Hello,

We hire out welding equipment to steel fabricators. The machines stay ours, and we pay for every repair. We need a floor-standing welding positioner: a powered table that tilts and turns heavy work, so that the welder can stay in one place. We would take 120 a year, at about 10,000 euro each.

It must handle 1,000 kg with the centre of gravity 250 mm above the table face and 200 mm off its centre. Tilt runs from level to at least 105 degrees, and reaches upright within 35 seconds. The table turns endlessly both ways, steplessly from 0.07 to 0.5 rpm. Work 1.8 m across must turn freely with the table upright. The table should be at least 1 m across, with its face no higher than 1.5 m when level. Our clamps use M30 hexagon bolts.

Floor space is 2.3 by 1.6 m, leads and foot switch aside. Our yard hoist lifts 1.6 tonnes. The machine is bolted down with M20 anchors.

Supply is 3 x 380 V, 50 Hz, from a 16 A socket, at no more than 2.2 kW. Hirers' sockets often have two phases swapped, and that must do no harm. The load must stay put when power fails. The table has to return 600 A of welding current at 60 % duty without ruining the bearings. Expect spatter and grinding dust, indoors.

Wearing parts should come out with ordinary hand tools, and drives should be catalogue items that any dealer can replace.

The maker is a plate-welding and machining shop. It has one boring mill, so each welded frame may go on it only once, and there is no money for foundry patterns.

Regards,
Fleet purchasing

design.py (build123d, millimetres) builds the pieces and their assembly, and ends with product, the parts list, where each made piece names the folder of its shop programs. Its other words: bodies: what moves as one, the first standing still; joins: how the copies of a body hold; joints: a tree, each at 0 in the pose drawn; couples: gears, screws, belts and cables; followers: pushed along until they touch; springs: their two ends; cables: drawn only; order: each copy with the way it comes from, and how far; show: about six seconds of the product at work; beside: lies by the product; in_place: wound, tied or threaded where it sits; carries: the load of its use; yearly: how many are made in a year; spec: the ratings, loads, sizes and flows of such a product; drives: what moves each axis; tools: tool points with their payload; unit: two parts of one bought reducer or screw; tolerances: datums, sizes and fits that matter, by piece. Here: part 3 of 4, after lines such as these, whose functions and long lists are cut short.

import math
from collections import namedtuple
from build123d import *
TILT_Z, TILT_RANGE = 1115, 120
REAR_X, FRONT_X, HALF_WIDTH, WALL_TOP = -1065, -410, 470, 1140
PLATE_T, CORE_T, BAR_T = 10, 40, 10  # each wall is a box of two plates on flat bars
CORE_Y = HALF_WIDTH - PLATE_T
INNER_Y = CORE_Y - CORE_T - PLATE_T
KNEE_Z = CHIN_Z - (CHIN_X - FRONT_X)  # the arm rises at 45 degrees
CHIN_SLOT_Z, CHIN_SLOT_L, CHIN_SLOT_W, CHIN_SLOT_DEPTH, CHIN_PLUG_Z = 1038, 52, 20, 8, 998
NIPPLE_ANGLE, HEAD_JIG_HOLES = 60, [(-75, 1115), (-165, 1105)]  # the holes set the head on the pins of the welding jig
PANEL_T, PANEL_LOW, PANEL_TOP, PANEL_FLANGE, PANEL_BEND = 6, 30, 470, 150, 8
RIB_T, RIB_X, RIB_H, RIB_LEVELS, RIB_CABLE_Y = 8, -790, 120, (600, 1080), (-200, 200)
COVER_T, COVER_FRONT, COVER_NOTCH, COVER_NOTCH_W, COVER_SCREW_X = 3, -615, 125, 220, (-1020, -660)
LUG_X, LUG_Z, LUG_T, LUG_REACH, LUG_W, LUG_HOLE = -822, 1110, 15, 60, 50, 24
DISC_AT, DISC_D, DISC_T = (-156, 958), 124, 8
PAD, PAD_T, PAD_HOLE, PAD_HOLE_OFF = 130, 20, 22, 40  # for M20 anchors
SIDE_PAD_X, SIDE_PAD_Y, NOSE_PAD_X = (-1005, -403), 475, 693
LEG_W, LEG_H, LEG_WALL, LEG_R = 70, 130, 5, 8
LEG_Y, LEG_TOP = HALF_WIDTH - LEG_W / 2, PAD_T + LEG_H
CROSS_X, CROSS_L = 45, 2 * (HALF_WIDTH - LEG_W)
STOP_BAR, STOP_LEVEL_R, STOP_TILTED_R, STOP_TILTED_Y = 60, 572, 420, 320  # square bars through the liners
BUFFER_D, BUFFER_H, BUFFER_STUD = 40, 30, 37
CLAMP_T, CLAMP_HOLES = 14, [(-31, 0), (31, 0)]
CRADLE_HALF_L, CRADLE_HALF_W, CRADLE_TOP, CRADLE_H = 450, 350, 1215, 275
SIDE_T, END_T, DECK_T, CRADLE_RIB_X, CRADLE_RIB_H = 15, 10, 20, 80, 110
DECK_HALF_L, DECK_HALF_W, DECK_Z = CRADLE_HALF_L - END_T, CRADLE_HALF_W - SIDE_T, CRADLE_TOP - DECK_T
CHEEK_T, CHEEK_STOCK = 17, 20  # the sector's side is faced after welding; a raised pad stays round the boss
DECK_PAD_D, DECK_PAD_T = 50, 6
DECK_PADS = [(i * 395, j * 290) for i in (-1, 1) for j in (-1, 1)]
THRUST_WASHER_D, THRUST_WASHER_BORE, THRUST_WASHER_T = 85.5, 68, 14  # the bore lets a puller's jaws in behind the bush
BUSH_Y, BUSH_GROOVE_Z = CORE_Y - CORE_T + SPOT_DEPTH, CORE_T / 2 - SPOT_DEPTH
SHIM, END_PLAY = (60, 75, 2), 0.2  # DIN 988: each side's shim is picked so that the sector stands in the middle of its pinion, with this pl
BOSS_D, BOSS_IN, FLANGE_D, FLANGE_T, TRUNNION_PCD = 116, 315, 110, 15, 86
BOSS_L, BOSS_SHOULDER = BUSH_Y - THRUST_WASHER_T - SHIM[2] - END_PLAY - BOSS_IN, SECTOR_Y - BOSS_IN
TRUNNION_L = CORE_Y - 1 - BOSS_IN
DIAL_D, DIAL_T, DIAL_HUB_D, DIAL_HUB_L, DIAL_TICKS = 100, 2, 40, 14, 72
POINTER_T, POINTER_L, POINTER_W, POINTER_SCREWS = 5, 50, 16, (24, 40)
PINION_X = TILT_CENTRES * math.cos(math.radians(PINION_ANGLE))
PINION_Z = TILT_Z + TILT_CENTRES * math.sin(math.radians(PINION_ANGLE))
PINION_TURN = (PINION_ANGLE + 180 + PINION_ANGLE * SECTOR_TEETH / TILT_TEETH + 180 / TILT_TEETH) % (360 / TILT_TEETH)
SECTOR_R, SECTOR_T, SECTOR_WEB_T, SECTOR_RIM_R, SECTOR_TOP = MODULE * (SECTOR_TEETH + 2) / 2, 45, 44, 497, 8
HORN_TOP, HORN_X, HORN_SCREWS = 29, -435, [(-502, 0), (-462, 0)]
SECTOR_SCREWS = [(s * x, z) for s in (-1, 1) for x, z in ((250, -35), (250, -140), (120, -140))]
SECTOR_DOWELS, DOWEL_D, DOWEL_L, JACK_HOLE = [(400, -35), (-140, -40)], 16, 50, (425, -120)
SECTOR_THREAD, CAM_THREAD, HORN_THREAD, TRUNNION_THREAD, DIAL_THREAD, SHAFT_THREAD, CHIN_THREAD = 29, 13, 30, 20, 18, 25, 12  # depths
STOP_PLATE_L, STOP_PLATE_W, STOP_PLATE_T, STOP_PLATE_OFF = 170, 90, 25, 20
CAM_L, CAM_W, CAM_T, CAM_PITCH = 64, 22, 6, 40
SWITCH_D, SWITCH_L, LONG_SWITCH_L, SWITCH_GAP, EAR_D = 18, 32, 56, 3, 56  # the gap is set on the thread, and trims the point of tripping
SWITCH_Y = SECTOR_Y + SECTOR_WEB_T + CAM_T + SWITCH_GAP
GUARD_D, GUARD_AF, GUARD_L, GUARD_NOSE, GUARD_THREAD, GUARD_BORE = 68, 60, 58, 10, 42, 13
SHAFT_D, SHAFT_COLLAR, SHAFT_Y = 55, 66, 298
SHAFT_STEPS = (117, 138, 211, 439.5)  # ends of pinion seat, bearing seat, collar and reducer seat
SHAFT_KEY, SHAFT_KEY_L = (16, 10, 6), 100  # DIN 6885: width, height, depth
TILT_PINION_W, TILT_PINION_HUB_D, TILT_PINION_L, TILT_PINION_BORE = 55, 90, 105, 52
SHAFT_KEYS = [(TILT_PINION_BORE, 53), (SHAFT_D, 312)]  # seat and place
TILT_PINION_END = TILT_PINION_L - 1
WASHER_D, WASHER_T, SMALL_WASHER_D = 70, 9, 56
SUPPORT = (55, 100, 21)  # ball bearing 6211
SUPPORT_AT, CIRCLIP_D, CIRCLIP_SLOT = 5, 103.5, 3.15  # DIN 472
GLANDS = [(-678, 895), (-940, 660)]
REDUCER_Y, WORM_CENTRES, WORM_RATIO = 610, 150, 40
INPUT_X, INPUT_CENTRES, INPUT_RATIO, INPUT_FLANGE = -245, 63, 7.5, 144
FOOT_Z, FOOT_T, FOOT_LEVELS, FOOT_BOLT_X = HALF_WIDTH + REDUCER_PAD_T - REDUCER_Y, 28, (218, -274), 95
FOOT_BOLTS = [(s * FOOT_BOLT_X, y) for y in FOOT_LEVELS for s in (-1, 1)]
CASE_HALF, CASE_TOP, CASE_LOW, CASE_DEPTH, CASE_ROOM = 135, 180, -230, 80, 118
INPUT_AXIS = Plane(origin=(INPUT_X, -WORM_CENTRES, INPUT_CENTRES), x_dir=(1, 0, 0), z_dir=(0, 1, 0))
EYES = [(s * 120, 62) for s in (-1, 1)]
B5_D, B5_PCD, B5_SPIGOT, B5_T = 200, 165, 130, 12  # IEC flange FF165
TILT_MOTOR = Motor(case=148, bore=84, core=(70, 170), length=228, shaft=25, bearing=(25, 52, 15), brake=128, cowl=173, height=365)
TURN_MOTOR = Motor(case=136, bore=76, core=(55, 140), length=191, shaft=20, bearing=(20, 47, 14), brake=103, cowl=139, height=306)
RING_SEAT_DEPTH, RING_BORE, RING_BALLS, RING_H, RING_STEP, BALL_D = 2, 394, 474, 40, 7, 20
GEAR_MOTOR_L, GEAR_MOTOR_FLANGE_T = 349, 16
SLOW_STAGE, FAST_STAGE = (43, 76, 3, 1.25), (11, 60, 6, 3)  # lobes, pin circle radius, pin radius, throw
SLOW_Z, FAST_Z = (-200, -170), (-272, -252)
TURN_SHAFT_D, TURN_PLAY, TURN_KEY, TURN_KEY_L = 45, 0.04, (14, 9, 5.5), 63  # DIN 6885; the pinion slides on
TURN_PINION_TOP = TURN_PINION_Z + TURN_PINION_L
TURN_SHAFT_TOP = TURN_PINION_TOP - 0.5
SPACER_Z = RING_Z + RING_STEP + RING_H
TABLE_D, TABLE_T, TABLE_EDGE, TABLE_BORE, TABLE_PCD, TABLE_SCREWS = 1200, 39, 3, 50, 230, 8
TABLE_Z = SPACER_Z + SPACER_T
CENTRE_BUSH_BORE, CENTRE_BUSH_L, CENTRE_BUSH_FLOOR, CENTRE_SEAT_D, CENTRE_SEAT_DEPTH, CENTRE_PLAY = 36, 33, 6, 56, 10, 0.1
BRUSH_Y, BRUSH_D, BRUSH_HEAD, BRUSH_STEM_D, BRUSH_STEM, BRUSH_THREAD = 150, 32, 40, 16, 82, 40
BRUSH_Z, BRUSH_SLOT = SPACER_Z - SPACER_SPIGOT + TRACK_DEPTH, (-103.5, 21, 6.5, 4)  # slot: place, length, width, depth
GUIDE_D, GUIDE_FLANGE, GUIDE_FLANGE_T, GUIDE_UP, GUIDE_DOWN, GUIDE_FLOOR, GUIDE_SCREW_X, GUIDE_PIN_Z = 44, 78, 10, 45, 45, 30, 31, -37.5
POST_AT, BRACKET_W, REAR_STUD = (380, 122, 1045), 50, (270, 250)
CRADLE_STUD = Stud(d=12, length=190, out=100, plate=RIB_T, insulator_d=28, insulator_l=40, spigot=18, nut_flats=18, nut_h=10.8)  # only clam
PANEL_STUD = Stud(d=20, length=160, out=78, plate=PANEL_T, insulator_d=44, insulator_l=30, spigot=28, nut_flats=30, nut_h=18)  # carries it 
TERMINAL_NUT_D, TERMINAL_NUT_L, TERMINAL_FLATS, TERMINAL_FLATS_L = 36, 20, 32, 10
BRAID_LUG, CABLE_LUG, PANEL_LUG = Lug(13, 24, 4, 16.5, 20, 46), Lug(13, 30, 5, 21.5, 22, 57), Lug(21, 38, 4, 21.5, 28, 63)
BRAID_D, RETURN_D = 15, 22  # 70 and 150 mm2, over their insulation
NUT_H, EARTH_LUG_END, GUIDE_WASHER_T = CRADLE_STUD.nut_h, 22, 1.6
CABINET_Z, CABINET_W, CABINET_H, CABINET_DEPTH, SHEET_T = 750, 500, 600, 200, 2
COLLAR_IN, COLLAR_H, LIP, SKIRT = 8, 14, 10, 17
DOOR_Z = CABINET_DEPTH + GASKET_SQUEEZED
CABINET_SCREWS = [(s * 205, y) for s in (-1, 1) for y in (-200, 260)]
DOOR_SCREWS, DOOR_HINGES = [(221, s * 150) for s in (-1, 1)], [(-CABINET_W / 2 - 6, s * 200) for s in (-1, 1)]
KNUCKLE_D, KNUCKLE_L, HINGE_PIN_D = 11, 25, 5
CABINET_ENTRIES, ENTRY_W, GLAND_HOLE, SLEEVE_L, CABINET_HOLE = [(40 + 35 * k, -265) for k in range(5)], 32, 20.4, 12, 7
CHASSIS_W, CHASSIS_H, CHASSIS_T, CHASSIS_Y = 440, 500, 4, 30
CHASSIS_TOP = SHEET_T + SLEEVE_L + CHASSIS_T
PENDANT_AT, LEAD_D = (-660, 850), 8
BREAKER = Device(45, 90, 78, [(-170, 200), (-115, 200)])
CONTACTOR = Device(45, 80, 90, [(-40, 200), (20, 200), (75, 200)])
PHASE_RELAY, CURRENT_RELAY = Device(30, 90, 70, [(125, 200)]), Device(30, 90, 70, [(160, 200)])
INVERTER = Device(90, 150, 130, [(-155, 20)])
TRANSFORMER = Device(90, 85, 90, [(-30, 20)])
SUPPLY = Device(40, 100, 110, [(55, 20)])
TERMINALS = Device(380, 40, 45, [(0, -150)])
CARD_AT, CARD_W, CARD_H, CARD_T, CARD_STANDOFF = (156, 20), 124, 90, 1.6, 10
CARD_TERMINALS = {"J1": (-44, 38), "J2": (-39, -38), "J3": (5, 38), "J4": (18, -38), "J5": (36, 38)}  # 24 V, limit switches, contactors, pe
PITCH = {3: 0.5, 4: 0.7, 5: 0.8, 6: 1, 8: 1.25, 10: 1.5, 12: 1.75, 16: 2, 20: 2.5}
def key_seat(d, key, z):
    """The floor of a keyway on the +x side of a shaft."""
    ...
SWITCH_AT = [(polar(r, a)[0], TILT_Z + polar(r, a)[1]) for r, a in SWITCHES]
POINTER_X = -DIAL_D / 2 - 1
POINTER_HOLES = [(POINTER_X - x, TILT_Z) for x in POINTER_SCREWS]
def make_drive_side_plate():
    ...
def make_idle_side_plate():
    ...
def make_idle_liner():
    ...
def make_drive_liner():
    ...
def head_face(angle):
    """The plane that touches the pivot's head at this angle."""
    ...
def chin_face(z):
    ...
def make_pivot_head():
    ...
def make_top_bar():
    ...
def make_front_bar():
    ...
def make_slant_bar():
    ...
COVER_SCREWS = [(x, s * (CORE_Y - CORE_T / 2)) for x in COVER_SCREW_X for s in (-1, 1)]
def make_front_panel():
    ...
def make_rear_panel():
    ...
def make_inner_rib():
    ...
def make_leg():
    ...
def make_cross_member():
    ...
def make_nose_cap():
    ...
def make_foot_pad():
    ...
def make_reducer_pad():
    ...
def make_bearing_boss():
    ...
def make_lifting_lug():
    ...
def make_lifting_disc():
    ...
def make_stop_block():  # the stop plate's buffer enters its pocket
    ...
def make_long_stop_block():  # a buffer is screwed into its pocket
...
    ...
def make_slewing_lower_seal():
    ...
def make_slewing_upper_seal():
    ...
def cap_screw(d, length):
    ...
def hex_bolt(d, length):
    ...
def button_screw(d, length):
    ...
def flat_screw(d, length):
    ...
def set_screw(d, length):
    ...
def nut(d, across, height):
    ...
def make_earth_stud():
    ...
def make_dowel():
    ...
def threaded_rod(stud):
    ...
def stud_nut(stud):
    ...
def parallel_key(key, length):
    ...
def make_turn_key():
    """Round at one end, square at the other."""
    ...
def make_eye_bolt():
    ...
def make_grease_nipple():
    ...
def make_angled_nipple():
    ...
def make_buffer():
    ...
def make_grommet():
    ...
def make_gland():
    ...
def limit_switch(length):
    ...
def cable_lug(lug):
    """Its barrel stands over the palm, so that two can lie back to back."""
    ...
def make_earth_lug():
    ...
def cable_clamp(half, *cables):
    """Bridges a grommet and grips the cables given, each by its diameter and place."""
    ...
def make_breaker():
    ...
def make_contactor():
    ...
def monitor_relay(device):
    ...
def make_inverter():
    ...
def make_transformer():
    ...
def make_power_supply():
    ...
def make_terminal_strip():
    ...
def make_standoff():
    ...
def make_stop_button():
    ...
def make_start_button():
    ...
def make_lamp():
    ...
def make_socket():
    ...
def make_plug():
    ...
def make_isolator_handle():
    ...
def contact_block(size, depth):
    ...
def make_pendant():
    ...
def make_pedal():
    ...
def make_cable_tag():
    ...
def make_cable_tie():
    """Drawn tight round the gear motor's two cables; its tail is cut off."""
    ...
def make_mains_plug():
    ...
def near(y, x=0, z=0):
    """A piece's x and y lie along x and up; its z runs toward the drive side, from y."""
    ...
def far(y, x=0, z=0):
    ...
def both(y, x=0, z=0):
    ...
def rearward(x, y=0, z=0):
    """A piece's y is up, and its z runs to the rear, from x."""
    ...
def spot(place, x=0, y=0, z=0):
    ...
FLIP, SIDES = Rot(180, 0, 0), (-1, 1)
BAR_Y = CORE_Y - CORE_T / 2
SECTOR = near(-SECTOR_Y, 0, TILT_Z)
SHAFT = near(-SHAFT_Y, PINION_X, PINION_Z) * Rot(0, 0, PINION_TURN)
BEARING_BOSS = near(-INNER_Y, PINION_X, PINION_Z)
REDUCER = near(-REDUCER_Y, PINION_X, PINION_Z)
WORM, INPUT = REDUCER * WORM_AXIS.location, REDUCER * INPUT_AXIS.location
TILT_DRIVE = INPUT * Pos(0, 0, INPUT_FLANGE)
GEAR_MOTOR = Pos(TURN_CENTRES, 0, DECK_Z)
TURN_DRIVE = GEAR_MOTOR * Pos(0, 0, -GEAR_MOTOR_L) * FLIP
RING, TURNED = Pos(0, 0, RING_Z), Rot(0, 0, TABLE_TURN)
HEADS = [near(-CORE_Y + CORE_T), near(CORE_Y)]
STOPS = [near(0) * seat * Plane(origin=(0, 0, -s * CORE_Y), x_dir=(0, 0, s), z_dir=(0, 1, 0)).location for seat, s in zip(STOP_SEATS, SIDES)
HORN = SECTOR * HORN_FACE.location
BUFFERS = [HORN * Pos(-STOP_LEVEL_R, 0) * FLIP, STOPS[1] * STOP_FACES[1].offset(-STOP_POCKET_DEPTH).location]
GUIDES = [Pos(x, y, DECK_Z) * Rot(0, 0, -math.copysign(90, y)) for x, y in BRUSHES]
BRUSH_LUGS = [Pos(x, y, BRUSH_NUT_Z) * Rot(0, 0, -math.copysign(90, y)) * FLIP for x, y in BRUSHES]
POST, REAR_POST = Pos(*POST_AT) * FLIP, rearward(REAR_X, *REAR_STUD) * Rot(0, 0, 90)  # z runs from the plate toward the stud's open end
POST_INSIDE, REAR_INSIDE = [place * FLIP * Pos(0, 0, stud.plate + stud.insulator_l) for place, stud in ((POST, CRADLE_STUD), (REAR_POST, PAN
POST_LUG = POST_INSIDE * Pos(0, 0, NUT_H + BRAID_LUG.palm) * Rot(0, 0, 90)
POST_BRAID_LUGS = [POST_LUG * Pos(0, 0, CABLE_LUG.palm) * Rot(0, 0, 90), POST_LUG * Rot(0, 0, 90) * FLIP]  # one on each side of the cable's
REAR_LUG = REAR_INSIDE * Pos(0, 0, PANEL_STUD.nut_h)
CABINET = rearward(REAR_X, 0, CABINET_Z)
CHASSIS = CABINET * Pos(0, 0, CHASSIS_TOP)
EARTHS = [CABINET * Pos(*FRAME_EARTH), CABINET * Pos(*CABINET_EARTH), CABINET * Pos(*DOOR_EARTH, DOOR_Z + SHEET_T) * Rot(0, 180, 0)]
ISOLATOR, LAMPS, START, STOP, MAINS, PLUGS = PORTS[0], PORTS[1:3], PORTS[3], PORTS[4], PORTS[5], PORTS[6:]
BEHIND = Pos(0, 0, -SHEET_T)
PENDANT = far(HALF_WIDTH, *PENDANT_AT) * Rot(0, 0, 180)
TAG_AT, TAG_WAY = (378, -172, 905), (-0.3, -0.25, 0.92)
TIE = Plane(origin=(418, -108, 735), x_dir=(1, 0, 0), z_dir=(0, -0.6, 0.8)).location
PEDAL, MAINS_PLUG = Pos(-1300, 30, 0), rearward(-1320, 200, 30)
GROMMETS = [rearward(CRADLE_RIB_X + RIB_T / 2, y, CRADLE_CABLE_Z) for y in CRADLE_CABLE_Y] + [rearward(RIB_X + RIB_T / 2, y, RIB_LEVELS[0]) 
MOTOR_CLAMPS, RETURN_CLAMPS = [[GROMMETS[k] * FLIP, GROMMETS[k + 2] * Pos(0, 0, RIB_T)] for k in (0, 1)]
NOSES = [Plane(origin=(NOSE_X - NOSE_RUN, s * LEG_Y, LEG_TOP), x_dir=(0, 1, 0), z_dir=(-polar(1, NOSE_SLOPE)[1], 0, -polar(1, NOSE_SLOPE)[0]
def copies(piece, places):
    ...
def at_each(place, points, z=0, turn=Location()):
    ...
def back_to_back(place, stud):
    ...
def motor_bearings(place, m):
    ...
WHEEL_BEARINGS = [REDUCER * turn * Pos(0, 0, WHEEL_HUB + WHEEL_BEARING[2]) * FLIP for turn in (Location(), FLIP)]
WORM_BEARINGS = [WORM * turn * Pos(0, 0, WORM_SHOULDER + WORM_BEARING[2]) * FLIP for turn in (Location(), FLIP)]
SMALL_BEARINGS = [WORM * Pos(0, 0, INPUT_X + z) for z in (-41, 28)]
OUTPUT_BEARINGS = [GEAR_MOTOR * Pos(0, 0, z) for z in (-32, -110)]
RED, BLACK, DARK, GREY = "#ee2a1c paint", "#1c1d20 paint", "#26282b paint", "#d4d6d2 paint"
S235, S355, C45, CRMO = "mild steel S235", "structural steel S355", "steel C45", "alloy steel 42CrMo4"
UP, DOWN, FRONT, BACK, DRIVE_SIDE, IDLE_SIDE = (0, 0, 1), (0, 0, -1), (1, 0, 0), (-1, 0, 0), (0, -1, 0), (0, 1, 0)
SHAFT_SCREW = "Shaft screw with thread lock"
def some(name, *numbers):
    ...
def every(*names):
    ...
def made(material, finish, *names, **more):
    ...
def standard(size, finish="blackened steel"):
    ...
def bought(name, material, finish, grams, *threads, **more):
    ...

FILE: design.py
def thread(d, z0, z1, at=((0, 0),), on=Plane.XY, male=False, pitch=None):
    return [{"male": male, "d": d, "pitch": pitch or PITCH[d], "from": spot(on.location, x, y, z0), "to": spot(on.location, x, y, z1)} for x, y in at]


def unit(name, parts):
    return {part: bought(name, *data) for part, data in parts.items()}


def welds(first, *others):
    return [[first, other, "weld"] for other in others]


def put(names, way, travel, *further):
    """The way out from the place, and any further moves until the piece is clear."""
    names = [names] if isinstance(names, str) else names
    return {"put": names, "path": [[round(v * travel, 2) for v in way], *further]} if further else {"put": names, "from": way, "travel": travel}


def outward(place):
    return tuple(round(v, 4) for v in (place * Pos(0, 0, 1)).position - place.position)


def against(way):
    return tuple(-v for v in way)


def hinge(name, on, moves, at, axis, **more):
    return {"name": name, "type": "hinge", "on": on, "moves": moves, "at": at, "axis": axis, **more}


def cable(d, *way, finish="black rubber"):
    """Runs straight from corner to corner and rounds each by four diameters; a body's name holds for the corners after it."""
    body, corners = "frame", []
    for item in way:
        if isinstance(item, str):
            body = item
        else:
            corners.append((body, Vector(item)))
    runs = [b - a for (_, a), (_, b) in zip(corners, corners[1:])]
    through = [(*corners[0], runs[0])]
    for (body, corner), before, after in zip(corners[1:], runs, runs[1:]):
        reach = 4 * d * math.tan(math.radians(before.get_angle(after)) / 2)
        through += [(body, corner - before.normalized() * reach, before), (body, corner + after.normalized() * reach, after)] if reach > 0.5 else [(body, corner, after)]
    through.append((*corners[-1], runs[-1]))
    return {"d": d, "finish": finish, "through": [[body, [round(v, 1) for v in at], [round(v, 3) for v in run.normalized()]] for body, at, run in through]}


def curve(d, *way, finish="black rubber"):
    """A cable that hangs freely through points with their directions; a body's name holds for the points after it."""
    body, through = "frame", []
    for item in way:
        if isinstance(item, str):
            body = item
        else:
            through.append([body, *item])
    return {"d": d, "finish": finish, "through": through}


def inside(*corners):
    return [spot(CABINET, *corner) for corner in corners]


def wire(d, colour, *corners):
    return cable(d, *inside(*corners), finish=f"{colour} plastic")


def from_card(terminal, along, height):
    """Straight up from a terminal of the logic card."""
    x, y = CARD_AT[0] + CARD_TERMINALS[terminal][0] + along, CARD_AT[1] + CARD_TERMINALS[terminal][1]
    return (x, y, CHASSIS_TOP + CARD_STANDOFF + CARD_T), (x, y, height)


def to_strip(k):
    """From the pedestal through a gland in the cabinet's back, and up to the terminal strip."""
    (x, y), foot = CABINET_ENTRIES[k], TERMINALS.places[0][1] - TERMINALS.h / 2
    return list(zip(inside((x, y, -45), (x, y, 9), (x, y + 39, 48), (x, foot, 48)), (BACK, BACK, UP, UP)))


def barrel_end(place, lug):
    return spot(place, lug.end, 0, lug.barrel / 2 + 0.5)


def coil(x, y, r, quarters):
    """A lead's spare length, laid in turns on the floor."""
    turns = [(Pos(x, y, LEAD_D / 2 + k * (LEAD_D + 1) / 4), Rot(0, 0, 90 * k)) for k in range(quarters + 1)]
    return [(spot(centre * turn, y=r), spot(turn, -1)) for centre, turn in turns]


WORM_REDUCER = "double worm gear reducer 63/150, 300:1, hollow output 55, input flange IEC 90 B5, 1,900 N m"
BRAKE_MOTOR = "three-phase brake motor IEC 90S B5, 380 V 1.1 kW 1,400 rpm, spring brake 16 N m"
CYCLOIDAL = "two-stage cycloidal reducer 473:1 with three-phase brake motor 380 V 0.75 kW, spring brake 8 N m"
SLEWING_RING = "four-point ball slewing ring, track 474, outer teeth module 5 x 114, hardened, two grease nipples in the bore"
ENCLOSURE = "steel wall enclosure 500 x 600 x 200, IP65"
REDUCER_PARTS = {
    "Reducer housing": ("cast iron", BLACK, 66000, thread(10, 0, -22, EYES, TOP_FACE)), "Reducer outer cover": ("cast iron", BLACK, 9600), "Reducer inner cover": ("cast iron", BLACK, 6100),
    "Worm cap": ("cast iron", BLACK, 1570), "Input housing": ("aluminium", BLACK, 11500, thread(10, INPUT_FLANGE, INPUT_FLANGE - B5_T, MOTOR_BOLTS, INPUT_AXIS)),
    "Reducer cover bolt": ("steel", "zinc steel", 27), "Oil plug": ("steel", "zinc steel", 18), "Breather": ("steel", "zinc steel", 40),
    "Output hub": ("steel", "blackened steel", 8000), "Worm wheel": ("bronze", "bronze", 5800),
    "Wheel bearing cup": ("steel", "steel", 480), "Wheel bearing cone": ("steel", "steel", 790), "Output seal": ("rubber NBR", "black rubber", 35), "Worm": ("hardened steel", "steel", 7300),
    "Worm bearing cup": ("steel", "steel", 160), "Worm bearing cone": ("steel", "steel", 270), "Worm seal": ("rubber NBR", "black rubber", 11), "Input wheel": ("bronze", "bronze", 1500),
    "Input wheel bearing outer ring": ("steel", "steel", 58), "Input wheel bearing inner ring": ("steel", "steel", 60), "Input worm": ("hardened steel", "steel", 1370),
    "Input head bearing outer ring": ("steel", "steel", 95), "Input head bearing inner ring": ("steel", "steel", 98), "Input foot bearing outer ring": ("steel", "steel", 66),
    "Input foot bearing inner ring": ("steel", "steel", 64), "Input seal": ("rubber NBR", "black rubber", 17)}
MOTOR_PARTS = {
    "Tilt motor frame": ("aluminium", BLACK, 5200), "Tilt motor cowl": ("steel", BLACK, 1300), "Tilt stator": ("electrical steel", "steel", 5900), "Tilt winding": ("copper", "copper", 1600),
    "Tilt rotor": ("steel", "steel", 5400), "Tilt motor bearing outer ring": ("steel", "steel", 66), "Tilt motor bearing inner ring": ("steel", "steel", 64),
    "Tilt brake": ("steel", "zinc steel", 2900), "Tilt brake disc": ("friction lining", "dark grey plastic", 170), "Tilt motor fan": ("PP", "white plastic", 90)}
GEAR_MOTOR_PARTS = {
    "Cycloidal housing": ("cast iron", BLACK, 27400),
    "Cycloidal output shaft": ("steel", "steel", 5800, thread(12, TURN_SHAFT_TOP, TURN_SHAFT_TOP - SHAFT_THREAD)),
    "Cycloidal bearing outer ring": ("steel", "steel", 230), "Cycloidal bearing inner ring": ("steel", "steel", 230), "Cycloidal seal": ("rubber NBR", "black rubber", 24),
    "Slow cycloid disc": ("hardened steel", "steel", 2990), "Cycloidal middle shaft": ("hardened steel", "steel", 1720), "Fast cycloid disc": ("hardened steel", "steel", 1050),
    "Rotation motor frame": ("aluminium", BLACK, 3300), "Rotation motor cowl": ("steel", BLACK, 850), "Rating plate": ("aluminium", "aluminium", 8),
    "Rotation stator": ("electrical steel", "steel", 4100), "Rotation winding": ("copper", "copper", 1400), "Rotation rotor": ("steel", "steel", 3900),
    "Rotation motor bearing outer ring": ("steel", "steel", 54), "Rotation motor bearing inner ring": ("steel", "steel", 52), "Rotation brake": ("steel", "zinc steel", 1800),
    "Rotation brake disc": ("friction lining", "dark grey plastic", 100), "Rotation motor fan": ("PP", "white plastic", 60)}
RING_PARTS = {
    "Slewing inner ring": ("hardened steel", "blackened steel", 13900, *[thread(8, 0, -8, on=port, pitch=1) for port in RING_PORTS]),
    "Ring nipple": ("steel", "zinc steel", 7, thread(8, 0, -5.5, male=True, pitch=1)), "Slewing balls": ("hardened steel", "steel", 1650),
    "Slewing lower seal": ("rubber NBR", "black rubber", 35),
    "Slewing upper seal": ("rubber NBR", "black rubber", 32), "Slewing gear ring": ("hardened steel", "blackened steel", 21900, thread(12, RING_STEP + RING_H, RING_STEP, OUTER_SCREWS))}
FINE_22 = {"pitch": 1.5, "male": True}
WALLS = (("Drive side plate-1", "Drive liner-1", 1), ("Idle side plate-1", "Idle liner-1", 2))
KEY_WAY, CLEAR_BELOW = outward(SHAFT * Rot(0, 90, 0)), (0, 0, -400)
CRADLE_PLATES, STOP_BLOCKS = ["Sector cheek-1", "Idle cheek-1"], ["Stop block-1", "Long stop block-1"]


def brush_steps(n):
    side = outward(GUIDES[n - 1] * Rot(0, 90, 0))
    return [{"put": some("Brush guide", n)}, put(some("Brush spring", n), UP, 90), put(some("Brush", n), UP, 200), put(some("Guide pin", n), side, 30), put(some("Guide pin nut", n), side, 20)]


def stud_steps(insulator_name, stud, outer_nut, stack, way, *out):
    """Builds a return stud into its plate; way is the side of its open end, and out leads from the other side, where the stack of nuts and lugs lies, into the open."""
    back = against(way)
    return [put(some(insulator_name, 1), way, 150), put(some(insulator_name, 2), back, 10, *out), put(stud, way, 200), put(outer_nut, way, 70), *[put(name, back, 50, *out) for name in stack]]


if __name__ == "__main__":
    assembly = Compound(children=[
        near(-CORE_Y) * make_drive_side_plate(),  # Drive side plate-1
        near(HALF_WIDTH) * make_idle_side_plate(),  # Idle side plate-1
        near(-INNER_Y) * make_drive_liner(),  # Drive liner-1
        near(INNER_Y + PLATE_T) * make_idle_liner(),  # Idle liner-1
        *copies(make_pivot_head(), HEADS),  # Pivot head
        *copies(make_top_bar(), [Pos(REAR_X + PANEL_T, s * BAR_Y, WALL_TOP - BAR_T / 2) for s in SIDES]),  # Top bar
        *copies(make_front_bar(), [Pos(FRONT_X - BAR_T / 2, s * BAR_Y, PAD_T) * Rot(0, -90, 0) for s in SIDES]),  # Front bar
        *copies(make_slant_bar(), [Pos(FRONT_X, s * BAR_Y, KNEE_Z) * Rot(0, -45, 0) * Pos(0, 0, BAR_T / 2) for s in SIDES]),  # Slant bar
        rearward(FRONT_X, 0, PANEL_LOW) * make_front_panel(),  # Front panel-1
        rearward(REAR_X + PANEL_T) * make_rear_panel(),  # Rear panel-1
        *copies(make_inner_rib(), [rearward(RIB_X + RIB_T / 2, 0, z) for z in RIB_LEVELS]),  # Inner rib
        *copies(make_leg(), [Pos(FRONT_X, s * LEG_Y, PAD_T + LEG_H / 2) for s in SIDES]),  # Leg
        *copies(make_nose_cap(), NOSES),  # Nose cap
        Pos(CROSS_X, -CROSS_L / 2, PAD_T + LEG_H / 2) * Rot(0, 0, 90) * make_cross_member(),  # Cross member-1
        *copies(make_foot_pad(), [Pos(x, s * SIDE_PAD_Y, 0) * Rot(0, 0, s * 90) for x in SIDE_PAD_X for s in SIDES] + [Pos(NOSE_PAD_X, s * LEG_Y, 0) for s in SIDES]),  # Foot pad
        *copies(make_reducer_pad(), [near(-HALF_WIDTH, PINION_X, PINION_Z + z) for z in FOOT_LEVELS]),  # Reducer pad
        BEARING_BOSS * make_bearing_boss(),  # Bearing boss-1
        *copies(make_lifting_lug(), [Pos(LUG_X, s * (HALF_WIDTH + LUG_REACH - LUG_W / 2), LUG_Z) * Rot(0, 0, s * 90) * Rot(90, 0, 0) * Pos(0, 0, -LUG_T / 2) for s in SIDES]),  # Lifting lug
        *copies(make_lifting_disc(), both(HALF_WIDTH, *DISC_AT)),  # Lifting disc
        *copies(set_screw(12, 20), both(HALF_WIDTH + DISC_T, *DISC_AT)),  # Disc plug
        STOPS[0] * make_stop_block(),  # Stop block-1
        STOPS[1] * make_long_stop_block(),  # Long stop block-1
        *copies(make_buffer(), BUFFERS),  # Buffer
        Pos(0, 0, WALL_TOP) * make_top_cover(),  # Top cover-1
        *copies(button_screw(6, 12), at_each(Location(), COVER_SCREWS, WALL_TOP + COVER_T)),  # Cover screw
        *copies(make_pivot_bush(), [place * Rot(0, 0, 180) for place in both(BUSH_Y, 0, TILT_Z)]),  # Pivot bush
        *copies(make_thrust_washer(), both(BUSH_Y - THRUST_WASHER_T, 0, TILT_Z)),  # Thrust washer
        near(-CORE_Y, 0, TILT_Z) * make_pivot_cap(),  # Pivot cap-1
        *copies(cap_screw(8, 20), [place * head_face(90).location for place in HEADS]),  # Bush screw
        *copies(make_grease_nipple(), [place * head_face(NIPPLE_ANGLE).location for place in HEADS]),  # Grease nipple
        *copies(set_screw(8, 8), [place * chin_face(CHIN_PLUG_Z).location for place in HEADS]),  # Chin plug
        far(HALF_WIDTH, POINTER_X, TILT_Z) * make_pointer(),  # Pointer-1
        *copies(button_screw(5, 12), [far(HALF_WIDTH + POINTER_T, *at) for at in POINTER_HOLES]),  # Pointer screw
        far(-SWITCH_Y, *SWITCH_AT[0]) * limit_switch(SWITCH_L),  # Limit switch-1
        far(-SWITCH_Y, *SWITCH_AT[1]) * limit_switch(LONG_SWITCH_L),  # Long limit switch-1
        *copies(nut(SWITCH_D, 24, 4), [far(-INNER_Y, *at) for at in SWITCH_AT]),  # Switch nut
        near(-INNER_Y - PLATE_T, *SWITCH_AT[1]) * make_switch_guard(),  # Switch guard-1
        *copies(make_gland(), [near(-HALF_WIDTH, *at) for at in GLANDS] + [MAINS] + at_each(CABINET, CABINET_ENTRIES, 0, FLIP)),  # Cable gland
        *copies(nut(20, 26, 6), [MAINS * Pos(0, 0, -SHEET_T - 6)] + at_each(CABINET, CABINET_ENTRIES, SHEET_T)),  # Gland nut
        *copies(make_grommet(), GROMMETS),  # Grommet
        *copies(cable_clamp(14, (10, 6), (8, -6)), MOTOR_CLAMPS),  # Motor cable clamp
        *copies(cable_clamp(18, (RETURN_D, 0)), RETURN_CLAMPS),  # Return cable clamp
        *copies(button_screw(5, 20), [p for place in MOTOR_CLAMPS + RETURN_CLAMPS for p in at_each(place, CLAMP_HOLES, CLAMP_T)]),  # Clamp screw

        Pos(0, 0, DECK_Z) * make_deck(),  # Deck-1
        near(-DECK_HALF_W, 0, TILT_Z) * make_sector_cheek(),  # Sector cheek-1
        near(CRADLE_HALF_W, 0, TILT_Z) * make_idle_cheek(),  # Idle cheek-1
        *copies(make_cradle_end(), [rearward(x, 0, CRADLE_TOP - CRADLE_H) for x in (CRADLE_HALF_L, -DECK_HALF_L)]),  # Cradle end
        *copies(make_cradle_rib(), [rearward(s * CRADLE_RIB_X + RIB_T / 2, 0, DECK_Z) for s in SIDES]),  # Cradle rib
        *copies(make_trunnion_boss(), both(BOSS_IN, 0, TILT_Z)),  # Trunnion boss
        *copies(make_deck_pad(), at_each(Location(), DECK_PADS, CRADLE_TOP)),  # Deck pad
        *copies(button_screw(10, 16), at_each(Location(), DECK_PADS, CRADLE_TOP + DECK_PAD_T)),  # Deck plug
        Pos(*POST_AT) * make_stud_bracket(),  # Stud bracket-1
        Pos(DECK_HALF_L, DECK_HALF_W, CRADLE_TOP - CRADLE_H) * make_striker(),  # Striker-1
        *copies(sleeve(SHIM[1], SHIM[0], SHIM[2]), both(BOSS_IN + BOSS_L, 0, TILT_Z)),  # Thrust shim
        *copies(make_trunnion(), both(BOSS_IN, 0, TILT_Z)),  # Trunnion
        *copies(cap_screw(10, 30), [p for place in both(BOSS_IN, 0, TILT_Z) for p in at_each(place, TRUNNION_SCREWS, -FLANGE_T, FLIP)]),  # Trunnion screw
        far(BOSS_IN + TRUNNION_L, 0, TILT_Z) * make_dial_hub(),  # Dial hub-1
        far(BOSS_IN + TRUNNION_L + DIAL_HUB_L, 0, TILT_Z) * make_dial(),  # Dial-1
        far(BOSS_IN + TRUNNION_L + DIAL_HUB_L + DIAL_T, 0, TILT_Z) * button_screw(8, 30),  # Dial screw-1
        SECTOR * make_sector(),  # Sector-1
        *copies(cap_screw(16, 40), at_each(SECTOR, SECTOR_SCREWS, -CHEEK_T, FLIP)),  # Sector screw
        *copies(make_dowel(), at_each(SECTOR, SECTOR_DOWELS, -CHEEK_T)),  # Sector dowel
        HORN * make_stop_plate(),  # Stop plate-1
        *copies(flat_screw(16, 50), at_each(HORN, HORN_SCREWS, STOP_PLATE_T)),  # Stop plate screw
        HORN * Pos(-STOP_LEVEL_R, 0, STOP_PLATE_T) * nut(8, 13, 6.8),  # Buffer nut-1
        *copies(make_limit_cam(), [SECTOR * Pos(0, 0, SECTOR_WEB_T) * place for place in CAM_PLACES]),  # Limit cam

        *copies(flat_screw(6, 16), at_each(SECTOR, CAM_SCREWS, SECTOR_WEB_T + CAM_T)),  # Cam screw

        SHAFT * make_pinion_shaft(),  # Pinion shaft-1
        SHAFT * Pos(0, 0, TILT_PINION_END) * FLIP * make_tilt_pinion(),  # Tilt pinion-1
        SHAFT * Pos(0, 0, TILT_PINION_END) * make_pinion_spacer(),  # Pinion spacer-1
        SHAFT * key_seat(TILT_PINION_BORE, SHAFT_KEY, SHAFT_KEYS[0][1]).location * parallel_key(SHAFT_KEY, SHAFT_KEY_L),  # Tilt pinion key-1
        SHAFT * key_seat(SHAFT_D, SHAFT_KEY, SHAFT_KEYS[1][1]).location * parallel_key(SHAFT_KEY, SHAFT_KEY_L),  # Reducer key-1
        *copies(make_shaft_washer(), [SHAFT * Pos(0, 0, -1) * FLIP, SHAFT * Pos(0, 0, SHAFT_STEPS[3])]),  # Shaft washer
        *copies(flat_screw(12, 30), [SHAFT * Pos(0, 0, -1 - WASHER_T) * FLIP, SHAFT * Pos(0, 0, SHAFT_STEPS[3] + WASHER_T),
                                     GEAR_MOTOR * Pos(0, 0, TURN_PINION_TOP + WASHER_T)]),  # Shaft screw with thread lock
        BEARING_BOSS * Pos(0, 0, SUPPORT_AT) * ball_outer(SUPPORT),  # Support bearing outer ring-1
        BEARING_BOSS * Pos(0, 0, SUPPORT_AT) * ball_inner(SUPPORT),  # Support bearing inner ring-1
        BEARING_BOSS * Pos(0, 0, SUPPORT_AT + SUPPORT[2]) * make_circlip(),  # Circlip-1

        REDUCER * make_reducer_housing(),  # Reducer housing-1
        REDUCER * make_outer_cover(),  # Reducer outer cover-1
        REDUCER * FLIP * make_inner_cover(),  # Reducer inner cover-1
        WORM * make_worm_cap(),  # Worm cap-1
        REDUCER * make_input_housing(),  # Input housing-1
        *copies(hex_bolt(10, 25), at_each(REDUCER, COVER_BOLTS, CASE_DEPTH + 11) + at_each(REDUCER * FLIP, INNER_COVER_BOLTS, CASE_DEPTH + 11) + at_each(WORM, CAP_BOLTS, WORM_END + 11)),  # Reducer cover bolt
        *copies(hex_bolt(10, 12), at_each(REDUCER, OIL_PLUGS, CASE_DEPTH)),  # Oil plug
        REDUCER * TOP_FACE.location * Pos(*BREATHER) * make_breather(),  # Breather-1
        *copies(make_eye_bolt(), at_each(REDUCER * TOP_FACE.location, EYES, 0, Rot(0, 0, 30))),  # Eye bolt
        REDUCER * Rot(0, 0, PINION_TURN) * make_output_hub(),  # Output hub-1
        REDUCER * worm_wheel(WORM_CENTRES, WORM_D, 176, 22),  # Worm wheel-1
        *copies(taper_cup(WHEEL_BEARING), WHEEL_BEARINGS),  # Wheel bearing cup
        *copies(taper_cone(WHEEL_BEARING), WHEEL_BEARINGS),  # Wheel bearing cone
        *copies(lip_seal(70, 90, 10), [REDUCER * turn * Pos(0, 0, CASE_DEPTH) for turn in (Location(), FLIP)]),  # Output seal
        WORM * make_worm(),  # Worm-1
        *copies(taper_cup(WORM_BEARING), WORM_BEARINGS),  # Worm bearing cup
        *copies(taper_cone(WORM_BEARING), WORM_BEARINGS),  # Worm bearing cone
        WORM * Pos(0, 0, -WORM_END - 10) * lip_seal(30, 47, 7),  # Worm seal-1
        WORM * Pos(0, 0, INPUT_X) * worm_wheel(INPUT_CENTRES, INPUT_WORM_D, 30, 13),  # Input wheel-1
        *copies(ball_outer(SMALL_BEARING), SMALL_BEARINGS),  # Input wheel bearing outer ring
        *copies(ball_inner(SMALL_BEARING), SMALL_BEARINGS),  # Input wheel bearing inner ring
        INPUT * make_input_worm(),  # Input worm-1
        INPUT * Pos(0, 0, 85) * ball_outer(INPUT_BEARING),  # Input head bearing outer ring-1
        INPUT * Pos(0, 0, 85) * ball_inner(INPUT_BEARING),  # Input head bearing inner ring-1
        INPUT * Pos(0, 0, -85) * ball_outer(TILT_MOTOR.bearing),  # Input foot bearing outer ring-1
        INPUT * Pos(0, 0, -85) * ball_inner(TILT_MOTOR.bearing),  # Input foot bearing inner ring-1
        INPUT * Pos(0, 0, 106) * lip_seal(40, 62, 7),  # Input seal-1
        *copies(cap_screw(16, 45), at_each(REDUCER, FOOT_BOLTS, FOOT_Z + FOOT_T)),  # Reducer foot screw

        TILT_DRIVE * make_tilt_motor_frame(),  # Tilt motor frame-1
        TILT_DRIVE * make_tilt_motor_cowl(),  # Tilt motor cowl-1
        TILT_DRIVE * stator(TILT_MOTOR),  # Tilt stator-1
        TILT_DRIVE * winding(TILT_MOTOR),  # Tilt winding-1
        TILT_DRIVE * make_tilt_rotor(),  # Tilt rotor-1
        *copies(ball_outer(TILT_MOTOR.bearing), motor_bearings(TILT_DRIVE, TILT_MOTOR)),  # Tilt motor bearing outer ring
        *copies(ball_inner(TILT_MOTOR.bearing), motor_bearings(TILT_DRIVE, TILT_MOTOR)),  # Tilt motor bearing inner ring
        TILT_DRIVE * brake_magnet(TILT_MOTOR),  # Tilt brake-1
        TILT_DRIVE * brake_disc(TILT_MOTOR),  # Tilt brake disc-1
        TILT_DRIVE * fan(TILT_MOTOR),  # Tilt motor fan-1
        *copies(hex_bolt(10, 25), at_each(TILT_DRIVE, MOTOR_BOLTS, B5_T)),  # Motor bolt

        GEAR_MOTOR * make_cycloidal_housing(),  # Cycloidal housing-1
        GEAR_MOTOR * make_cycloidal_output(),  # Cycloidal output shaft-1
        *copies(ball_outer(OUTPUT_BEARING), OUTPUT_BEARINGS),  # Cycloidal bearing outer ring
        *copies(ball_inner(OUTPUT_BEARING), OUTPUT_BEARINGS),  # Cycloidal bearing inner ring
        GEAR_MOTOR * Pos(0, 0, -5) * lip_seal(50, 72, 8),  # Cycloidal seal-1
        GEAR_MOTOR * Pos(SLOW_STAGE[3], 0, 0) * cycloid_disc(SLOW_STAGE, SLOW_Z, SLOW_PINS, 14, 52),  # Slow cycloid disc-1
        GEAR_MOTOR * make_cycloidal_middle_shaft(),  # Cycloidal middle shaft-1
        GEAR_MOTOR * Pos(FAST_STAGE[3], 0, 0) * cycloid_disc(FAST_STAGE, FAST_Z, FAST_PINS, 12, 34),  # Fast cycloid disc-1
        TURN_DRIVE * make_turn_motor_frame(),  # Rotation motor frame-1
        TURN_DRIVE * make_turn_motor_cowl(),  # Rotation motor cowl-1
        TURN_DRIVE * make_rating_plate(),  # Rating plate-1
        TURN_DRIVE * stator(TURN_MOTOR),  # Rotation stator-1
        TURN_DRIVE * winding(TURN_MOTOR),  # Rotation winding-1
        TURN_DRIVE * make_turn_rotor(),  # Rotation rotor-1
        *copies(ball_outer(TURN_MOTOR.bearing), motor_bearings(TURN_DRIVE, TURN_MOTOR)),  # Rotation motor bearing outer ring
        *copies(ball_inner(TURN_MOTOR.bearing), motor_bearings(TURN_DRIVE, TURN_MOTOR)),  # Rotation motor bearing inner ring
        TURN_DRIVE * brake_magnet(TURN_MOTOR),  # Rotation brake-1
        TURN_DRIVE * brake_disc(TURN_MOTOR),  # Rotation brake disc-1
        TURN_DRIVE * fan(TURN_MOTOR),  # Rotation motor fan-1
        *copies(hex_bolt(10, 35), at_each(GEAR_MOTOR, GEAR_MOTOR_HOLES, -GEAR_MOTOR_FLANGE_T, FLIP)),  # Gear motor screw
        GEAR_MOTOR * Pos(0, 0, TURN_PINION_TOP) * FLIP * make_turn_pinion(),  # Rotation pinion-1
        GEAR_MOTOR * key_seat(TURN_SHAFT_D, TURN_KEY, TURN_SHAFT_TOP - TURN_KEY_L / 2).location * make_turn_key(),  # Rotation pinion key-1
        GEAR_MOTOR * Pos(0, 0, TURN_PINION_TOP) * make_pinion_washer(),  # Pinion washer-1

        RING * make_slewing_inner_ring(),  # Slewing inner ring-1
        *copies(make_angled_nipple(), [RING * port.location for port in RING_PORTS]),  # Ring nipple
        RING * make_slewing_balls(),  # Slewing balls-1
        RING * make_slewing_lower_seal(),  # Slewing lower seal-1
        RING * make_slewing_upper_seal(),  # Slewing upper seal-1
        RING * TURNED * make_slewing_outer_ring(),  # Slewing gear ring-1
        *copies(cap_screw(12, 45), at_each(RING, INNER_SCREWS, RING_H - COUNTERBORE[12][1])),  # Ring screw
        Pos(0, 0, SPACER_Z) * TURNED * make_table_spacer(),  # Table spacer-1
        *copies(cap_screw(12, 30), at_each(TURNED, OUTER_SCREWS, TABLE_Z - COUNTERBORE[12][1])),  # Spacer screw
        Pos(0, 0, TABLE_Z - CENTRE_SEAT_DEPTH) * make_centre_bush(),  # Centre bush-1
        Pos(0, 0, TABLE_Z) * TURNED * make_table(),  # Table-1
        *copies(cap_screw(16, 45), at_each(TURNED, TABLE_HOLES, TABLE_Z + TABLE_T - COUNTERBORE[16][1])),  # Table screw

        *copies(make_brush_guide(), GUIDES),  # Brush guide
        *copies(sleeve(12, 6.4, GUIDE_WASHER_T), at_each(Location(), GUIDE_SCREWS, DECK_Z - GUIDE_FLANGE_T, FLIP)),  # Guide washer
        *copies(cap_screw(6, 25), at_each(Location(), GUIDE_SCREWS, DECK_Z - GUIDE_FLANGE_T - GUIDE_WASHER_T, FLIP)),  # Guide screw
        *copies(set_screw(6, 25), [place * Pos(GUIDE_D / 2 + 7.5, 0, GUIDE_PIN_Z) * Rot(0, 90, 0) for place in GUIDES]),  # Guide pin
        *copies(nut(6, 10, 3), [place * Pos(GUIDE_D / 2, 0, GUIDE_PIN_Z) * Rot(0, 90, 0) for place in GUIDES]),  # Guide pin nut
        *copies(make_brush_spring(), [place * Pos(0, 0, -GUIDE_FLOOR) for place in GUIDES]),  # Brush spring
        *copies(make_brush(), [place * Pos(0, 0, BRUSH_Z - DECK_Z) for place in GUIDES]),  # Brush
        *copies(cable_lug(BRAID_LUG), BRUSH_LUGS + POST_BRAID_LUGS),  # Braid lug
        POST_LUG * cable_lug(CABLE_LUG),  # Cable lug-1
        *copies(stud_nut(CRADLE_STUD), [place * Pos(0, 0, z) for place in BRUSH_LUGS for z in (-NUT_H, BRAID_LUG.palm)] + [POST_INSIDE, POST_BRAID_LUGS[0] * Pos(0, 0, BRAID_LUG.palm)]),  # Lug nut
        *copies(make_stud_insulator(), back_to_back(POST, CRADLE_STUD)),  # Stud insulator
        POST * Pos(0, 0, CRADLE_STUD.insulator_l) * make_terminal_nut(),  # Terminal nut-1
        POST * Pos(0, 0, CRADLE_STUD.out) * threaded_rod(CRADLE_STUD),  # Return stud-1
        *copies(make_panel_insulator(), back_to_back(REAR_POST, PANEL_STUD)),  # Panel insulator
        REAR_POST * Pos(0, 0, PANEL_STUD.out) * threaded_rod(PANEL_STUD),  # Panel stud-1
        REAR_LUG * cable_lug(PANEL_LUG),  # Panel lug-1
        *copies(stud_nut(PANEL_STUD), [REAR_INSIDE, REAR_LUG * Pos(0, 0, PANEL_LUG.palm)] + [REAR_POST * Pos(0, 0, PANEL_STUD.insulator_l + k * PANEL_STUD.nut_h) for k in (0, 1)]),  # Panel stud nut

        CABINET * make_cabinet(),  # Cabinet-1
        CABINET * make_cabinet_door(),  # Cabinet door-1
        CABINET * make_door_gasket(),  # Door gasket-1
        *copies(make_hinge_pin(), [CABINET * hinge_axis(*at).offset(KNUCKLE_L).location for at in DOOR_HINGES]),  # Hinge pin
        *copies(button_screw(6, 16), at_each(CABINET, DOOR_SCREWS, DOOR_Z + SHEET_T)),  # Door screw
        *copies(sleeve(15, 6.4, SLEEVE_L), at_each(CABINET, CABINET_SCREWS, SHEET_T)),  # Spacer sleeve
        CHASSIS * Pos(0, 0, -CHASSIS_T) * make_mounting_plate(),  # Mounting plate-1
        *copies(cap_screw(6, 25), at_each(CHASSIS, CABINET_SCREWS)),  # Cabinet screw
        *copies(sleeve(11, 6.4, 1), [place * Pos(0, 0, SHEET_T) for place in EARTHS]),  # Earth lock washer
        *copies(make_earth_lug(), [place * Pos(0, 0, SHEET_T + 1) for place in EARTHS]),  # Earth lug
        EARTHS[0] * Pos(0, 0, SHEET_T + 2) * hex_bolt(6, 12),  # Earth screw-1
        *copies(make_earth_stud(), EARTHS[1:]),  # Earth stud
        *copies(nut(6, 10, 5.2), [place * Pos(0, 0, SHEET_T + 2) for place in EARTHS[1:]]),  # Earth nut
        *copies(make_breaker(), at_each(CHASSIS, BREAKER.places)),  # Motor breaker
        *copies(make_contactor(), at_each(CHASSIS, CONTACTOR.places)),  # Contactor
        CHASSIS * Pos(*PHASE_RELAY.places[0]) * monitor_relay(PHASE_RELAY),  # Phase relay-1
        CHASSIS * Pos(*CURRENT_RELAY.places[0]) * monitor_relay(CURRENT_RELAY),  # Current relay-1
        *copies(make_inverter(), at_each(CHASSIS, INVERTER.places)),  # Inverter
        *copies(make_transformer(), at_each(CHASSIS, TRANSFORMER.places)),  # Control transformer
        *copies(make_power_supply(), at_each(CHASSIS, SUPPLY.places)),  # Power supply
        *copies(make_terminal_strip(), at_each(CHASSIS, TERMINALS.places)),  # Terminal strip
        *copies(cap_screw(4, 8), at_each(CHASSIS, DEVICE_SCREWS, 3)),  # Device screw
        *copies(make_standoff(), at_each(CHASSIS, CARD_SCREWS)),  # Card standoff
        CHASSIS * Pos(*CARD_AT, CARD_STANDOFF) * make_logic_card(),  # Logic card-1
        *copies(cap_screw(3, 6), at_each(CHASSIS, CARD_SCREWS, CARD_STANDOFF + CARD_T)),  # Card screw
        ISOLATOR * make_isolator_handle(),  # Isolator handle-1
        ISOLATOR * BEHIND * contact_block(48, 55),  # Isolator-1
        STOP * make_stop_button(),  # Emergency stop button-1
        START * make_start_button(),  # Start button-1
        *copies(contact_block(30, 45), [STOP * BEHIND, START * BEHIND]),  # Contact block
        *copies(make_lamp(), LAMPS),  # Signal lamp
        *copies(make_socket(), PLUGS),  # Control socket
        *copies(make_plug(), PLUGS),  # Control plug
        *copies(nut(22, 27, 5), [place * BEHIND * FLIP for place in LAMPS + PLUGS]),  # Panel nut
        Plane(origin=TAG_AT, z_dir=TAG_WAY).location * make_cable_tag(),  # Cable tag-1
        TIE * make_cable_tie(),  # Cable tie-1
        PENDANT * make_pendant(),  # Pendant-1
        PEDAL * make_pedal(),  # Foot switch-1
        MAINS_PLUG * make_mains_plug(),  # Mains plug-1
    ])

product = {
    "name": "Tilting welding positioner",
    "yearly": 120,
    "pieces": {
        **made(S235, RED, "Drive side plate", "Idle side plate", "Idle liner", "Pivot head", "Top bar", "Front bar", "Slant bar", "Front panel", "Rear panel", "Inner rib", "Leg",
               "Nose cap", "Cross member", "Foot pad", "Reducer pad", "Lifting lug", "Lifting disc", "Stop block", "Long stop block", "Top cover", "Pivot cap", "Deck", "Sector cheek", "Idle cheek",
               "Cradle end", "Cradle rib", "Deck pad", "Stud bracket", "Striker"),
        **made(S235, RED, "Drive liner", threads=thread(SWITCH_D, 0, PLATE_T, SWITCH_AT, pitch=1)),
        **made(S355, RED, "Bearing boss", "Trunnion boss", "Stop plate"),
        **made(S235, DARK, "Limit cam", "Pointer"),
        **made(C45, DARK, "Sector"),
        **made(C45, "blackened steel", "Shaft washer", "Pinion washer", "Pinion spacer", "Dial hub"),
        **made(CRMO, "steel", "Trunnion", "Pinion shaft", "Tilt pinion"),
        **made(CRMO, "blackened steel", "Rotation pinion"),
        **made(S235, "steel", "Table", "Table spacer"),
        **made(C45, "steel", "Centre bush"),
        **made("phosphor bronze", "bronze", "Pivot bush", "Thrust washer"),
        **made("aluminium 5052-H32", "aluminium", "Dial"),
        **made("PTFE", "white plastic", "Switch guard", threads=thread(SWITCH_D, 0, GUARD_THREAD, pitch=1)),
        **made("phenolic laminate", "#2a1d16 plastic", "Brush guide", "Stud insulator", "Panel insulator"),
        **made("copper", "copper", "Brush", threads=thread(12, -BRUSH_HEAD - BRUSH_STEM - 4, -BRUSH_HEAD - BRUSH_STEM - BRUSH_THREAD, male=True)),
        **made("brass C360", "brass", "Terminal nut", threads=thread(12, 0, TERMINAL_NUT_L)),
        **made("spring steel", "steel", "Brush spring"),
        **made("galvanised steel DX51D", "zinc steel", "Mounting plate"),
        **made("FR4", "green plastic", "Logic card"),
        **unit(WORM_REDUCER, REDUCER_PARTS), **unit(BRAKE_MOTOR, MOTOR_PARTS), **unit(CYCLOIDAL, GEAR_MOTOR_PARTS), **unit(SLEWING_RING, RING_PARTS),
        **unit("sealed ball bearing 6211-2RS, 55 x 100 x 21", {"Support bearing outer ring": ("steel", "steel", 300), "Support bearing inner ring": ("steel", "steel", 310)}),
        **unit("circular connector M22, 12 poles, keyed, socket and plug", {"Control socket": ("zinc", "chrome", 40, thread(22, 0, -20, **FINE_22)), "Control plug": ("zinc", "chrome", 45)}),
        **unit(f"hinged door of a {ENCLOSURE}, with foamed gasket", {"Cabinet door": ("steel", GREY, 5250), "Door gasket": ("foam", "black rubber", 30)}),
        "Cabinet": bought(ENCLOSURE, "steel", GREY, 12400, thread(6, DOOR_Z, CABINET_DEPTH - COLLAR_H + SHEET_T, DOOR_SCREWS)),
        "Hinge pin": bought("grooved hinge pin 5 x 50 with head", "steel", "zinc steel", 8),
        "Disc plug": standard("ISO4026 M12x20", "zinc steel"), "Chin plug": standard("ISO4026 M8x8", "zinc steel"), "Guide pin": standard("ISO4026 M6x25"),
        "Cover screw": standard("ISO7380 M6x12", RED), "Pointer screw": standard("ISO7380 M5x12"), "Door screw": standard("ISO7380 M6x16", "zinc steel"),
        "Deck plug": standard("ISO7380 M10x16"), "Dial screw": standard("ISO7380 M8x30"),
        "Bush screw": standard("ISO4762 M8x20"), "Trunnion screw": standard("ISO4762 M10x30"), "Sector screw": standard("ISO4762 M16x40"),
        "Reducer foot screw": standard("ISO4762 M16x45"), "Gear motor screw": standard("ISO4017 M10x35"), "Ring screw": standard("ISO4762 M12x45"),
        "Spacer screw": standard("ISO4762 M12x30"), "Table screw": standard("ISO4762 M16x45"), "Guide screw": standard("ISO4762 M6x25"),
        "Cabinet screw": standard("ISO4762 M6x25", "zinc steel"), "Device screw": standard("ISO4762 M4x8", "zinc steel"), "Card screw": standard("ISO4762 M3x6", "zinc steel"),
        "Buffer nut": standard("ISO4032 M8"), "Motor bolt": standard("ISO4017 M10x25"), "Earth screw": standard("ISO4017 M6x12", "brass"),
        "Cam screw": standard("ISO10642 M6x16"), SHAFT_SCREW: standard("ISO10642 M12x30"), "Sector dowel": standard(f"ISO2338 {DOWEL_D}x{DOWEL_L}", "steel"),
        "Lug nut": standard("ISO4032 M12", "brass"), "Return stud": standard(f"ROD M12x{CRADLE_STUD.length}", "copper"),
        "Panel stud nut": standard("ISO4032 M20", "brass"), "Panel stud": standard(f"ROD M20x{PANEL_STUD.length}", "copper"),
        "Guide washer": standard("ISO7089 M6", "zinc steel"), "Earth stud": standard("STUD M6x16", "zinc steel"),
        "Earth nut": standard("ISO4032 M6", "zinc steel"), "Guide pin nut": standard("ISO4035 M6"), "Clamp screw": standard("ISO7380 M5x20", "zinc steel"),
        "Stop plate screw": bought("countersunk socket screw ISO 10642 M16 x 50, class 10.9", "steel", "blackened steel", 95, thread(16, -8.8, -50, male=True)),
        "Thrust shim": bought("shim ring 60 x 75 x 2, steel, DIN 988", "steel", "steel", 25),
        "Earth lock washer": bought("serrated lock washer DIN 6798 A 6.4", "spring steel", "zinc steel", 0.5),
        "Earth lug": bought("uninsulated ring lug for a wire of 2.5 mm2, eye 6.4", "copper", "tin", 1.5),
        "Motor cable clamp": bought("split strain relief clamp for cables of 8 and 10, with steel sleeves", "PA6", "black plastic", 30),
        "Return cable clamp": bought("split strain relief clamp for a cable of 22, with steel sleeves", "PA6", "black plastic", 35),
        "Tilt pinion key": bought("parallel key DIN6885 A 16 x 10 x 100, steel C45", "steel", "steel", 122),
        "Reducer key": bought("parallel key DIN6885 A 16 x 10 x 100, steel C45", "steel", "steel", 122),
        "Rotation pinion key": bought("parallel key DIN6885 AB 14 x 9 x 63, steel C45", "steel", "steel", 61),
        "Circlip": bought("bore circlip DIN 472 100 x 3, groove 103.5 x 3.15", "spring steel", "blackened steel", 43.4),
        "Eye bolt": bought("lifting eye bolt DIN 580 M10", "steel", "zinc steel", 95, thread(10, 0, -17, male=True)),
        "Grease nipple": bought("straight cone-head grease nipple, thread M8 x 1", "steel", "zinc steel", 5, thread(8, 0, -5.5, male=True, pitch=1)),
        "Buffer": bought("rubber buffer 40 x 30 with stud M8 x 37", "rubber NR", "black rubber", 75, thread(8, 0, -BUFFER_STUD, male=True)),
        "Grommet": bought("rubber grommet for a hole of 40 in 8 plate, bore 32", "rubber EPDM", "black rubber", 9),
        "Cable gland": bought("cable gland M20 x 1.5, for cables of 6 to 13", "PA6", "black plastic", 12, thread(20, 0, -9, male=True, pitch=1.5)),
        "Gland nut": bought("lock nut M20 x 1.5 for a cable gland", "PA6", "black plastic", 2, thread(20, 0, 6, pitch=1.5)),
        "Limit switch": bought("inductive proximity switch M18 x 1, 24 V PNP, normally closed, 5 mm", "brass", "chrome", 45, thread(SWITCH_D, 0, -SWITCH_L, male=True, pitch=1)),
        "Long limit switch": bought("inductive proximity switch M18 x 1, long barrel, 24 V PNP, normally closed, 5 mm", "brass", "chrome", 65,
                                    thread(SWITCH_D, 0, -LONG_SWITCH_L, male=True, pitch=1)),
        "Switch nut": bought("lock nut M18 x 1 for a proximity switch", "brass", "chrome", 7, thread(SWITCH_D, 0, 4, pitch=1)),
        "Cable lug": bought("tubular cable lug 150 mm2, M12", "copper", "tin", 90),
        "Panel lug": bought("tubular cable lug 150 mm2, M20", "copper", "tin", 100),
        "Braid lug": bought("tubular cable lug 70 mm2, M12", "copper", "tin", 45),
        "Spacer sleeve": bought("steel spacer sleeve 15 x 6.4 x 12", "steel", "zinc steel", 14),
        "Card standoff": bought("hexagon standoff M3 x 10, male and female", "brass", "brass", 2, thread(3, 0, -6, male=True), thread(3, CARD_STANDOFF, 3)),
        "Motor breaker": bought("motor circuit breaker 380 V, 2.5 to 4 A", "PA6", "light grey plastic", 280),
        "Contactor": bought("contactor 380 V 9 A, coil 24 V DC, with auxiliary contacts", "PA6", "dark grey plastic", 460),
        "Phase relay": bought("phase sequence and phase failure relay 3 x 380 V, contact 24 V 5 A", "PA6", "light grey plastic", 120),
        "Current relay": bought("three-phase overcurrent relay 380 V, 0.5 to 6 A, with start delay, contact 24 V 3 A", "PA6", "light grey plastic", 150),
        "Inverter": bought("frequency inverter 380 V 0.75 kW 2.5 A, with brake relay", "PC-ABS", "dark grey plastic", 1300),
        "Control transformer": bought("control transformer 380 to 220 V, 100 VA, fused", "steel", "#2a4a8a paint", 2100),
        "Power supply": bought("power supply 220 V to 24 V DC 2.5 A", "PC", "light grey plastic", 330),
        "Terminal strip": bought("terminal strip, 36 ways, 600 V 20 A", "PA6", "grey plastic", 520),
        "Emergency stop button": bought("emergency stop mushroom head 22 mm, latching", "PA6", "#d01818 plastic", 45, thread(22, 0, -14, **FINE_22)),
        "Isolator handle": bought("lockable rotary handle for a 22 mm hole", "PA6", "#c8201a plastic", 50, thread(22, 0, -14, **FINE_22)),
        "Isolator": bought("main isolator switch, three poles 380 V 20 A", "PA6", "dark grey plastic", 130, thread(22, 0, -15, pitch=1.5)),
        "Start button": bought("push button head 22 mm", "PA6", "green plastic", 20, thread(22, 0, -14, **FINE_22)),
        "Contact block": bought("contact block for 22 mm heads, one break and one make contact, 24 V 6 A", "PA6", "dark grey plastic", 30, thread(22, 0, -15, pitch=1.5)),
        "Signal lamp": bought("LED signal lamp 22 mm, 24 V", "PC", "#e8c020 plastic", 20, thread(22, 0, -40, **FINE_22)),
        "Panel nut": bought("panel nut M22 x 1.5", "PA6", "black plastic", 2, thread(22, 0, 5, pitch=1.5)),
        "Cable tag": bought("clip-on cable marker for a cable of 10", "PVC", "white plastic", 12),
        "Cable tie": bought("cable tie 3.6 x 140, nylon, 180 N", "PA6", "black plastic", 0.7, flexible=True),
        "Pendant": bought("control pendant 24 V with two jog buttons, two selectors, speed potentiometer, stop button and magnet", "ABS", "#e8b818 plastic", 650),
        "Foot switch": bought("foot switch 24 V 5 A", "steel", BLACK, 420),
        "Mains plug": bought("CEE plug 380 V 16 A, three poles and earth", "PA6", "#c8201a plastic", 160)},
    "bodies": {  # the balls and rollers of each bearing ride with one of its rings
        "frame": ["Drive side plate-1"],
        "cradle": every("Deck", "Sector cheek", "Idle cheek", "Cradle end", "Cradle rib", "Trunnion boss", "Deck pad", "Deck plug", "Stud bracket", "Trunnion", "Trunnion screw", "Dial hub", "Dial",
                        "Dial screw", "Sector", "Sector screw", "Sector dowel", "Stop plate", "Stop plate screw", "Buffer nut", "Limit cam", "Cam screw", "Cycloidal housing",
                        "Cycloidal bearing outer ring", "Cycloidal seal", "Rotation motor frame", "Rotation motor cowl", "Rating plate", "Rotation stator", "Rotation winding",
                        "Rotation motor bearing outer ring", "Rotation brake", "Gear motor screw", "Slewing inner ring", "Slewing balls", "Slewing lower seal", "Slewing upper seal",
                        "Ring screw", "Brush guide", "Guide screw", "Guide washer", "Guide pin", "Guide pin nut", "Brush spring", "Cable tag", "Cable tie", "Striker", "Thrust shim", "Ring nipple",
                        "Stud insulator", "Terminal nut", "Return stud", "Cable lug")
        + some("Grommet", 1, 2) + ["Motor cable clamp-1", "Return cable clamp-1", "Buffer-1"] + some("Braid lug", 3, 4) + some("Lug nut", 5, 6) + some("Clamp screw", 1, 2, 5, 6),
        "table": every("Slewing gear ring", "Table spacer", "Spacer screw", "Centre bush", "Table", "Table screw"),
        "tilt pinion": every("Pinion shaft", "Tilt pinion", "Pinion spacer", "Tilt pinion key", "Reducer key", "Shaft washer", "Support bearing inner ring", "Output hub", "Worm wheel", "Wheel bearing cone")
        + some(SHAFT_SCREW, 1, 2),
        "worm": every("Worm", "Worm bearing cone", "Input wheel", "Input wheel bearing inner ring"),
        "tilt rotor": every("Tilt rotor", "Tilt motor bearing inner ring", "Tilt brake disc", "Tilt motor fan", "Input worm", "Input head bearing inner ring", "Input foot bearing inner ring"),
        "rotation pinion": every("Cycloidal output shaft", "Cycloidal bearing inner ring", "Rotation pinion", "Rotation pinion key", "Pinion washer") + some(SHAFT_SCREW, 3),
        "middle shaft": ["Cycloidal middle shaft-1"], "slow disc": ["Slow cycloid disc-1"], "fast disc": ["Fast cycloid disc-1"],
        "rotation rotor": every("Rotation rotor", "Rotation motor bearing inner ring", "Rotation brake disc", "Rotation motor fan"),
        "first brush": ["Brush-1", "Braid lug-1"] + some("Lug nut", 1, 2),
        "second brush": ["Brush-2", "Braid lug-2"] + some("Lug nut", 3, 4)},
